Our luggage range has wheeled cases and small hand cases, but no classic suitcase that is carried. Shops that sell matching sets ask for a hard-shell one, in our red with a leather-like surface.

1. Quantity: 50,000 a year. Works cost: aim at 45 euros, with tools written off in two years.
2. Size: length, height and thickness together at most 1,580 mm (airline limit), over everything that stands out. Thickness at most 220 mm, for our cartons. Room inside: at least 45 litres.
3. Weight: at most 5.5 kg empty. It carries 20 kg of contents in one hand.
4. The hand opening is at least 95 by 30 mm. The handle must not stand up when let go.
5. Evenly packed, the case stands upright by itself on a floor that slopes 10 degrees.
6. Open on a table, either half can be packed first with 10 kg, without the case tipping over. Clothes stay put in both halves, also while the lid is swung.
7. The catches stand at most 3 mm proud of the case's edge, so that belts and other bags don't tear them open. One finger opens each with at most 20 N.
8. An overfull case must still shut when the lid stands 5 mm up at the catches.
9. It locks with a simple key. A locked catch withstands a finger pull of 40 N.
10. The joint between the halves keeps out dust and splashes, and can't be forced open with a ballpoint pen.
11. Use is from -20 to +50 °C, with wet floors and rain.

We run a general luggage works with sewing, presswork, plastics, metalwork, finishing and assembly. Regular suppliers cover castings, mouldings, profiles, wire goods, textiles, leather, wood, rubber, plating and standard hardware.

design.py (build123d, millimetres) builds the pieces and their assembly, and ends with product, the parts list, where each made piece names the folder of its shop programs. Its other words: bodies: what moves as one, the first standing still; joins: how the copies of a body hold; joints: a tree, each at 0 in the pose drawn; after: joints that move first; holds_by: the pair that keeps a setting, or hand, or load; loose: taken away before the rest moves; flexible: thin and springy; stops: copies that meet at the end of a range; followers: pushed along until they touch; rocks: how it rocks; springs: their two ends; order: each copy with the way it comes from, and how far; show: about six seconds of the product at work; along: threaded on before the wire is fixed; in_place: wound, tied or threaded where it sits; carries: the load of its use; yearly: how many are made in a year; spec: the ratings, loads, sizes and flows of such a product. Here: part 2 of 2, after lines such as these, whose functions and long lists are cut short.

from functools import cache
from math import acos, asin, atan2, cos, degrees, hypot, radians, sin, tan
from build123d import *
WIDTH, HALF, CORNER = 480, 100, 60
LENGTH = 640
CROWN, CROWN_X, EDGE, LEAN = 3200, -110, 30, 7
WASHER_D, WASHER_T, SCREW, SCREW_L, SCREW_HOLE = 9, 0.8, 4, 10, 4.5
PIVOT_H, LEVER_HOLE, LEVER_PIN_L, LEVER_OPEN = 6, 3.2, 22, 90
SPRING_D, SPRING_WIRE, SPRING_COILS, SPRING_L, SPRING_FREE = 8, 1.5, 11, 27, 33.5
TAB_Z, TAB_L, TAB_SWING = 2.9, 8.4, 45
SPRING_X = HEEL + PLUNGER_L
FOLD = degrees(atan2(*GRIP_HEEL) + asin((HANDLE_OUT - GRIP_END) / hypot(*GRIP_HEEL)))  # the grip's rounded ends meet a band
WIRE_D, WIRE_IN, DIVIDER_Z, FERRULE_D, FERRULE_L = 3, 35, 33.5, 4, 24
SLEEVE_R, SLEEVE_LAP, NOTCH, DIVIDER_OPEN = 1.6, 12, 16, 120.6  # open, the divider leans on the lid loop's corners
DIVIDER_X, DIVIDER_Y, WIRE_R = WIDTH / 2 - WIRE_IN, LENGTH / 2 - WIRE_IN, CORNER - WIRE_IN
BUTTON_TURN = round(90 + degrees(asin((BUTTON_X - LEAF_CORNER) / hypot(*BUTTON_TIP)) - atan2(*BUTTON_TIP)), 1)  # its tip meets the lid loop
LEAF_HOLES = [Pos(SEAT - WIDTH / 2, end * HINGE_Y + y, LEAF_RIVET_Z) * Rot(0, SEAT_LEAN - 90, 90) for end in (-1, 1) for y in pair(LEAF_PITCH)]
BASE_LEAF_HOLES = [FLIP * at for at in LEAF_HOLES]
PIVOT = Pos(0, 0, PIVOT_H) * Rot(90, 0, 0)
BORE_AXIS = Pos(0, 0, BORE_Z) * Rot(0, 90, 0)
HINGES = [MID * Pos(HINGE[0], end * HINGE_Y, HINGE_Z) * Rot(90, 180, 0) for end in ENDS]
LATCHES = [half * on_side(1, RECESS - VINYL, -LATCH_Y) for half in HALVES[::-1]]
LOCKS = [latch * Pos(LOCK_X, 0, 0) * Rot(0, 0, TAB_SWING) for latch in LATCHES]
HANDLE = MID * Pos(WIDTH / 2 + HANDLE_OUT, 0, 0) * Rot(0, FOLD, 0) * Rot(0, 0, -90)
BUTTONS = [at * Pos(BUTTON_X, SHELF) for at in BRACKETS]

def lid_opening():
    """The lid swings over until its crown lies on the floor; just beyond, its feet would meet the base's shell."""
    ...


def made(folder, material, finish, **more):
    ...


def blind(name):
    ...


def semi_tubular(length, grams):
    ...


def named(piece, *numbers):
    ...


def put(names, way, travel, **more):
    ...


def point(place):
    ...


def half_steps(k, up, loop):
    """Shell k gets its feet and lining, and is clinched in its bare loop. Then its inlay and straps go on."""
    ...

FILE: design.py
def latch_group(k):
    """The lever is set down short of its place, and pushes the plunger in until the pin's holes line up."""
    return {"group": f"latch {k}", "steps": [
        {"put": [f"Latch body-{k}"]}, put([f"Latch spring-{k}"], OUTWARD[k], 100), put([f"Plunger-{k}"], OUTWARD[k], 70),
        {"group": f"lever {k}", "steps": [
            {"put": [f"Lock barrel-{k}"]}, put([f"Latch lever-{k}"], OUT, 20), put([f"Wave washer-{k}"], IN, 20), put([f"Lock tab-{k}"], IN, 20)]},
        {"put": [f"@lever {k}"], "path": [[(SPRING_FREE - SPRING_L) * v for v in OUTWARD[k]], [40, 0, 0]]}, put([f"Lever pin-{k}"], UP, 30)]}

def hinge_group(k):
    return {"group": f"hinge {k}", "steps": [{"put": [f"Long leaf-{k}"]}, put([f"Short leaf-{k}"], UP, 20), put([f"Hinge pin-{k}"], FAR, 50)]}


RED, CLOTH_RED, ALLOY, STEEL, ZINC = "#d4282a plastic", "#a8323c fabric", "aluminium 6063-T6", "steel DC01", "zinc steel"
UP, DOWN, OUT, IN, NEAR, FAR = [0, 0, 1], [0, 0, -1], [1, 0, 0], [-1, 0, 0], [0, -1, 0], [0, 1, 0]
INWARD = {1: FAR, 2: NEAR}  # from the near (1) and the far (2) end toward the middle
OUTWARD = {1: NEAR, 2: FAR}
LID_OPEN, UNLATCHED = lid_opening(), {"lever 1": LEVER_OPEN, "lever 2": LEVER_OPEN}
BOTH, THREE, FOUR, SIX, EIGHT = (1, 2), (1, 2, 3), (1, 2, 3, 4), range(1, 7), range(1, 9)
UNBUTTONED = {"button 1": 90, "button 2": -90, "button 3": 90, "button 4": -90}

product = {
    "name": "Hard-shell suitcase",
    "yearly": 50000,
    "pieces": {
        "Shell": made("shell", "ABS", RED),  # the sheet has a scuff- and light-proof cap layer
        "Base loop": made("base_loop", ALLOY, "aluminium", set=True),
        "Lid loop": made("lid_loop", ALLOY, "aluminium", set=True),
        "Inlay": made("inlay", "PVC", RED, flexible=True),  # inlays, facing and grip are of plasticised vinyl
        "Facing": made("facing", "PVC", RED, flexible=True),
        "Foot": made("foot", "ABS", RED),
        "Long leaf": made("long_leaf", STEEL, "nickel"),
        "Short leaf": made("short_leaf", STEEL, "nickel"),
        "Hinge pin": made("hinge_pin", "cold-heading steel C10C", "nickel", set=True),
        "Joint block": made("joint_block", "ABS", RED),
        "Latch body": made("latch_body", "zinc", "#33302c paint"),
        "Latch lever": made("latch_lever", "zinc", "#33302c paint", set=True),
        "Plunger": made("plunger", "cold-heading steel C10C", ZINC),
        "Latch spring": made("latch_spring", "spring steel", "spring steel"),
        "Lock barrel": made("lock_barrel", "zinc", "nickel", set=True),
        "Lock tab": made("lock_tab", "spring steel", ZINC),
        "Key": made("key", "steel C45", "nickel"),
        "Keeper": made("keeper", STEEL, "nickel"),
        "Handle core": made("handle_core", "steel C45", "nickel"),
        "Handle grip": made("handle_grip", "PVC", RED),
        "Handle mount": made("handle_mount", "zinc", "chrome"),
        "Lining": made("lining", "fabric", CLOTH_RED),
        "Strap": made("strap", "fabric", "#e6d8c8 fabric"),  # elastic webbing; at the plug it is drawn round the outer bar only
        "Divider wire": made("divider_wire", "spring steel", ZINC),
        "Divider ferrule": made("divider_ferrule", "mild steel S235", ZINC, set=True),
        "Divider panel": made("divider_panel", "fabric", CLOTH_RED),  # its edges are bound, its sleeves stitched shut, and the lid's warning is printed on it
        "Divider eye": made("divider_eye", STEEL, "nickel"),
        "Divider bracket": made("divider_bracket", STEEL, "nickel"),
        "Turn button": made("turn_button", STEEL, "nickel"),
        "Pivot rivet": made("pivot_rivet", "cold-heading steel C10C", "nickel", set=True),
        **{name: {"bought": "adjustable side-release strap buckle for 25 mm webbing, acetal", "material": "pom", "finish": "black plastic", "grams": 3} for name in ("Buckle socket", "Buckle plug")},
        "Button washer": {"bought": "wave spring washer DIN137 B 4.3 x 9 x 0.5, for M4", "material": "spring steel", "finish": "bright steel", "grams": 0.19, "flexible": True},
        "Lever pin": {"bought": f"slotted spring pin ISO 8752 3 x {LEVER_PIN_L}, heavy duty, zinc plated", "material": "spring steel", "finish": ZINC, "grams": 0.73, "flexible": True},
        "Wave washer": {"bought": "wave spring washer 8 x 14 x 0.15, for 8 mm shaft, 25 N", "material": "spring steel", "finish": ZINC, "grams": 0.12, "flexible": True},
        "Foot rivet": semi_tubular(22, 1.3),
        "Strap rivet": semi_tubular(6, 0.4),  # setting it squeezes lining and strap
        "Latch rivet": semi_tubular(6, 0.4),
        **{name: blind("3.2 x 6, dome, aluminium, grip 1.5 to 3.5") for name in ("Keeper rivet", "Bracket rivet", "Eye rivet")},
        **{name: blind("3.2 x 8, dome, aluminium, grip 3.5 to 5") for name in ("Leaf rivet", "Lid rivet")},
        "Block rivet": blind("3.2 x 20, dome, aluminium, grip 14 to 17"),
        "Mount screw": {"bought": f"thread-forming pan head screw DIN 7500 C M{SCREW} x {SCREW_L}", "material": ZINC, "finish": ZINC, "grams": 1.9,
                        "threads": [{"male": True, "d": SCREW, "pitch": -0.7, "from": [0, 0, 0], "to": [0, 0, -SCREW_L]}]},
        **{name: {"bought": "large or penny washer ISO7093 M3, 9 x 0.8, zinc steel", "material": ZINC, "finish": ZINC, "grams": 0.35} for name in ("Foot washer", "Strap washer")},
    },
    "bodies": {
        "base": ["Base loop-1"],
        "lid": ["Lid loop-1", "Shell-2", "Inlay-2", "Lining-2", *named("Divider eye", *THREE), *named("Eye rivet", *SIX), *named("Bracket rivet", *EIGHT),
                *[f"{name}-{k}" for name in ("Short leaf", "Keeper") for k in BOTH],
                *[f"{name}-{k}" for name in ("Lid rivet", "Keeper rivet", "Divider bracket", "Button washer", "Pivot rivet") for k in FOUR],
                *[f"{name}-{k + 2}" for name in ("Foot", "Foot rivet", "Foot washer", "Buckle socket", "Buckle plug") for k in BOTH],
                *[f"{name}-{k + 4}" for name in ("Strap", "Strap rivet", "Strap washer") for k in FOUR]],
        "handle": ["Handle core-1", "Handle grip-1"],
        "divider": ["Divider wire-1", "Divider ferrule-1", "Divider panel-1"],
        "key": ["Key-1"],
        **{f"{body} {k}": [f"{name}-{k}" for name in names] for k in BOTH for body, names in (
            ("lever", ["Latch lever", "Wave washer"]), ("plunger", ["Plunger"]), ("barrel", ["Lock barrel", "Lock tab"]))},
        **{f"button {k}": [f"Turn button-{k}"] for k in FOUR},
    },
    "joins": [
        ["Shell-1", "Base loop-1", "crimp"], ["Shell-2", "Lid loop-1", "crimp"], ["Divider ferrule-1", "Divider wire-1", "crimp"],
        ["Inlay-1", "Base loop-1", "glue"], ["Inlay-2", "Lid loop-1", "glue"], ["Facing-1", "Base loop-1", "glue"],
        ["Handle grip-1", "Handle core-1", "overmould"],
        *[join for k in FOUR for join in ([f"Strap-{2 * k - 1}", f"Buckle socket-{k}", "sew"], [f"Strap-{2 * k}", f"Buckle plug-{k}", "tie"],
                                         [f"Pivot rivet-{k}", f"Divider bracket-{k}", "stake"])],
        *[join for k in BOTH for join in (
            [f"Lining-{k}", f"Shell-{k}", "glue"], [f"Hinge pin-{k}", f"Long leaf-{k}", "stake"], [f"Lever pin-{k}", f"Latch body-{k}", "press"],
            [f"Lock barrel-{k}", f"Lock tab-{k}", "stake"])],
    ],
    "joints": [
        {"name": "lid", "type": "hinge", "on": "base", "moves": "lid", "at": point(HINGES[0]), "axis": NEAR, "range": [0, LID_OPEN], "after": UNLATCHED, "holds_by": "hand"},
        {"name": "handle", "type": "hinge", "on": "base", "moves": "handle", "at": point(HANDLE), "axis": NEAR, "range": [0, round(2 * FOLD, 1)], "holds_by": "hand"},
        {"name": "divider", "type": "hinge", "on": "lid", "moves": "divider", "at": [-DIVIDER_X, 0, HALF + DIVIDER_Z], "axis": FAR, "range": [0, DIVIDER_OPEN],
         "after": {**UNLATCHED, "lid": LID_OPEN, **UNBUTTONED}, "holds_by": ["Turn button-1", "Divider wire-1"]},  # and by the other buttons
        *[joint for k in BOTH for joint in (
            {"name": f"lever {k}", "type": "hinge", "on": "base", "moves": f"lever {k}", "at": point(LATCHES[k - 1] * PIVOT), "axis": UP if k == 1 else DOWN,
             "range": [0, LEVER_OPEN], "holds_by": [f"Plunger-{k}", f"Latch lever-{k}"]},
            {"name": f"plunger {k}", "type": "slide", "on": "base", "moves": f"plunger {k}", "at": point(LATCHES[k - 1] * BORE_AXIS), "axis": INWARD[k], "range": [0, 3]},
            {"name": f"lock {k}", "type": "hinge", "on": f"lever {k}", "moves": f"barrel {k}", "at": point(LOCKS[k - 1]), "axis": IN,
             "range": [0, 2 * TAB_SWING], "holds_by": [f"Wave washer-{k}", f"Lock tab-{k}"]})],
        *[{"name": f"button {k}", "type": "hinge", "on": "lid", "moves": f"button {k}", "at": point(BUTTONS[k - 1]), "axis": UP,
           "range": [-BUTTON_TURN, BUTTON_TURN], "holds_by": [f"Button washer-{k}", f"Turn button-{k}"]} for k in FOUR],
        {"name": "key", "type": "slide", "on": "barrel 2", "moves": "key", "at": point(LOCKS[1]), "axis": OUT, "range": [0, 12], "loose": True},
    ],
    "followers": [{"joint": f"plunger {k}", "between": [f"Plunger-{k}", f"Latch lever-{k}"], "toward": -1} for k in BOTH],
    "springs": [{"copy": f"Latch spring-{k}", "from": [f"plunger {k}", point(LATCHES[k - 1] * BORE_AXIS * Pos(0, 0, SPRING_X))],
                 "to": ["base", point(LATCHES[k - 1] * BORE_AXIS * Pos(0, 0, SPRING_X + SPRING_L))]} for k in BOTH],
    "stops": [
        {"joint": "lid", "at": 0, "between": ["Lid loop-1", "Base loop-1"]}, {"joint": "handle", "at": 0, "between": ["Handle grip-1", "Base loop-1"]},
        {"joint": "divider", "at": 0, "between": ["Divider wire-1", "Divider bracket-1"]}, {"joint": "divider", "at": DIVIDER_OPEN, "between": ["Divider wire-1", "Lid loop-1"]},
        *[{"joint": f"lever {k}", "at": at, "between": [f"Latch lever-{k}", f"Latch body-{k}"]} for k in BOTH for at in (0, LEVER_OPEN)],
        *[{"joint": f"lock {k}", "at": at, "between": [f"Lock tab-{k}", f"Latch lever-{k}"]} for k in BOTH for at in (0, 2 * TAB_SWING)],
    ],
    "order": [
        *half_steps(1, -1, "Base loop-1"), {"put": ["Facing-1"], "in_place": "wound"},
        latch_group(1), put(["@latch 1"], OUT, 40), latch_group(2), put(["@latch 2"], OUT, 40), put(named("Latch rivet", *FOUR), IN, 20),
        {"group": "handle", "steps": [{"put": ["Handle core-1"]}, put(["Handle grip-1"], OUT, 40), put(["Handle mount-1"], NEAR, 20), put(["Handle mount-2"], FAR, 20)]},
        put(["@handle"], OUT, 30), put(named("Mount screw", *FOUR), IN, 20),
        {"group": "lid", "steps": [
            *half_steps(2, 1, "Lid loop-1"),
            put(named("Keeper", *BOTH) + named("Divider bracket", *FOUR), IN, 20), put(named("Keeper rivet", *FOUR) + named("Bracket rivet", *EIGHT), IN, 20),
            {"group": "divider", "steps": [{"put": ["Divider wire-1"]}, *[{"put": names, "along": "Divider wire-1"}
                                                                          for names in (named("Divider eye", *THREE), ["Divider ferrule-1"], ["Divider panel-1"])]]},
            put(["@divider"], DOWN, 40), put(named("Eye rivet", *SIX), OUT, 20),
            *[put(named(name, *FOUR), DOWN, 20) for name in ("Turn button", "Button washer", "Pivot rivet")]]},
        put(["@lid"], UP, 60),  # with both levers up; the shut case then holds the loops in line for the hinges
        put(named("Joint block", *BOTH), IN, 20), hinge_group(1), put(["@hinge 1"], IN, 20), hinge_group(2), put(["@hinge 2"], IN, 20),
        put(named("Block rivet", *FOUR), IN, 30),
        *[put(named(name, *FOUR), list(Plane(holes[0]).z_dir), 20) for name, holes in (("Leaf rivet", BASE_LEAF_HOLES), ("Lid rivet", LEAF_HOLES))],
        put(["Key-1"], OUT, 15),
    ],
    "rocks": {"axis": FAR, "centre": [CROWN_X, 0, CROWN], "range": [-1.5, 5]},  # on the crown of the base shell
    "carries": [{"on": ["Shell-1"], "newtons": 200}],
    "spec": {"size": [None, LENGTH, 2 * HALF], "grams": 4780,
             "loads": [{"on": "Handle grip-1", "newtons": 250, "way": list(Plane(HANDLE).y_dir)},  # along the handle, which stands upright when it carries
                       *[{"on": name, "newtons": 125, "way": way} for name, way in (("Handle mount-1", OUT), ("Keeper-1", UP))]]},  # each is one of a pair
    "show": [
        {"move": {"lock 2": 2 * TAB_SWING}, "seconds": 0.4}, {"move": {"lock 2": 0, "handle": FOLD}, "seconds": 0.6},
        {"move": {**UNLATCHED, "handle": 0}, "seconds": 1}, {"move": {"lid": LID_OPEN}, "seconds": 2},
        {"move": UNBUTTONED, "seconds": 0.4}, {"move": {"divider": DIVIDER_OPEN}, "seconds": 1}, {"move": {"divider": 0}, "seconds": 1},
    ],
}
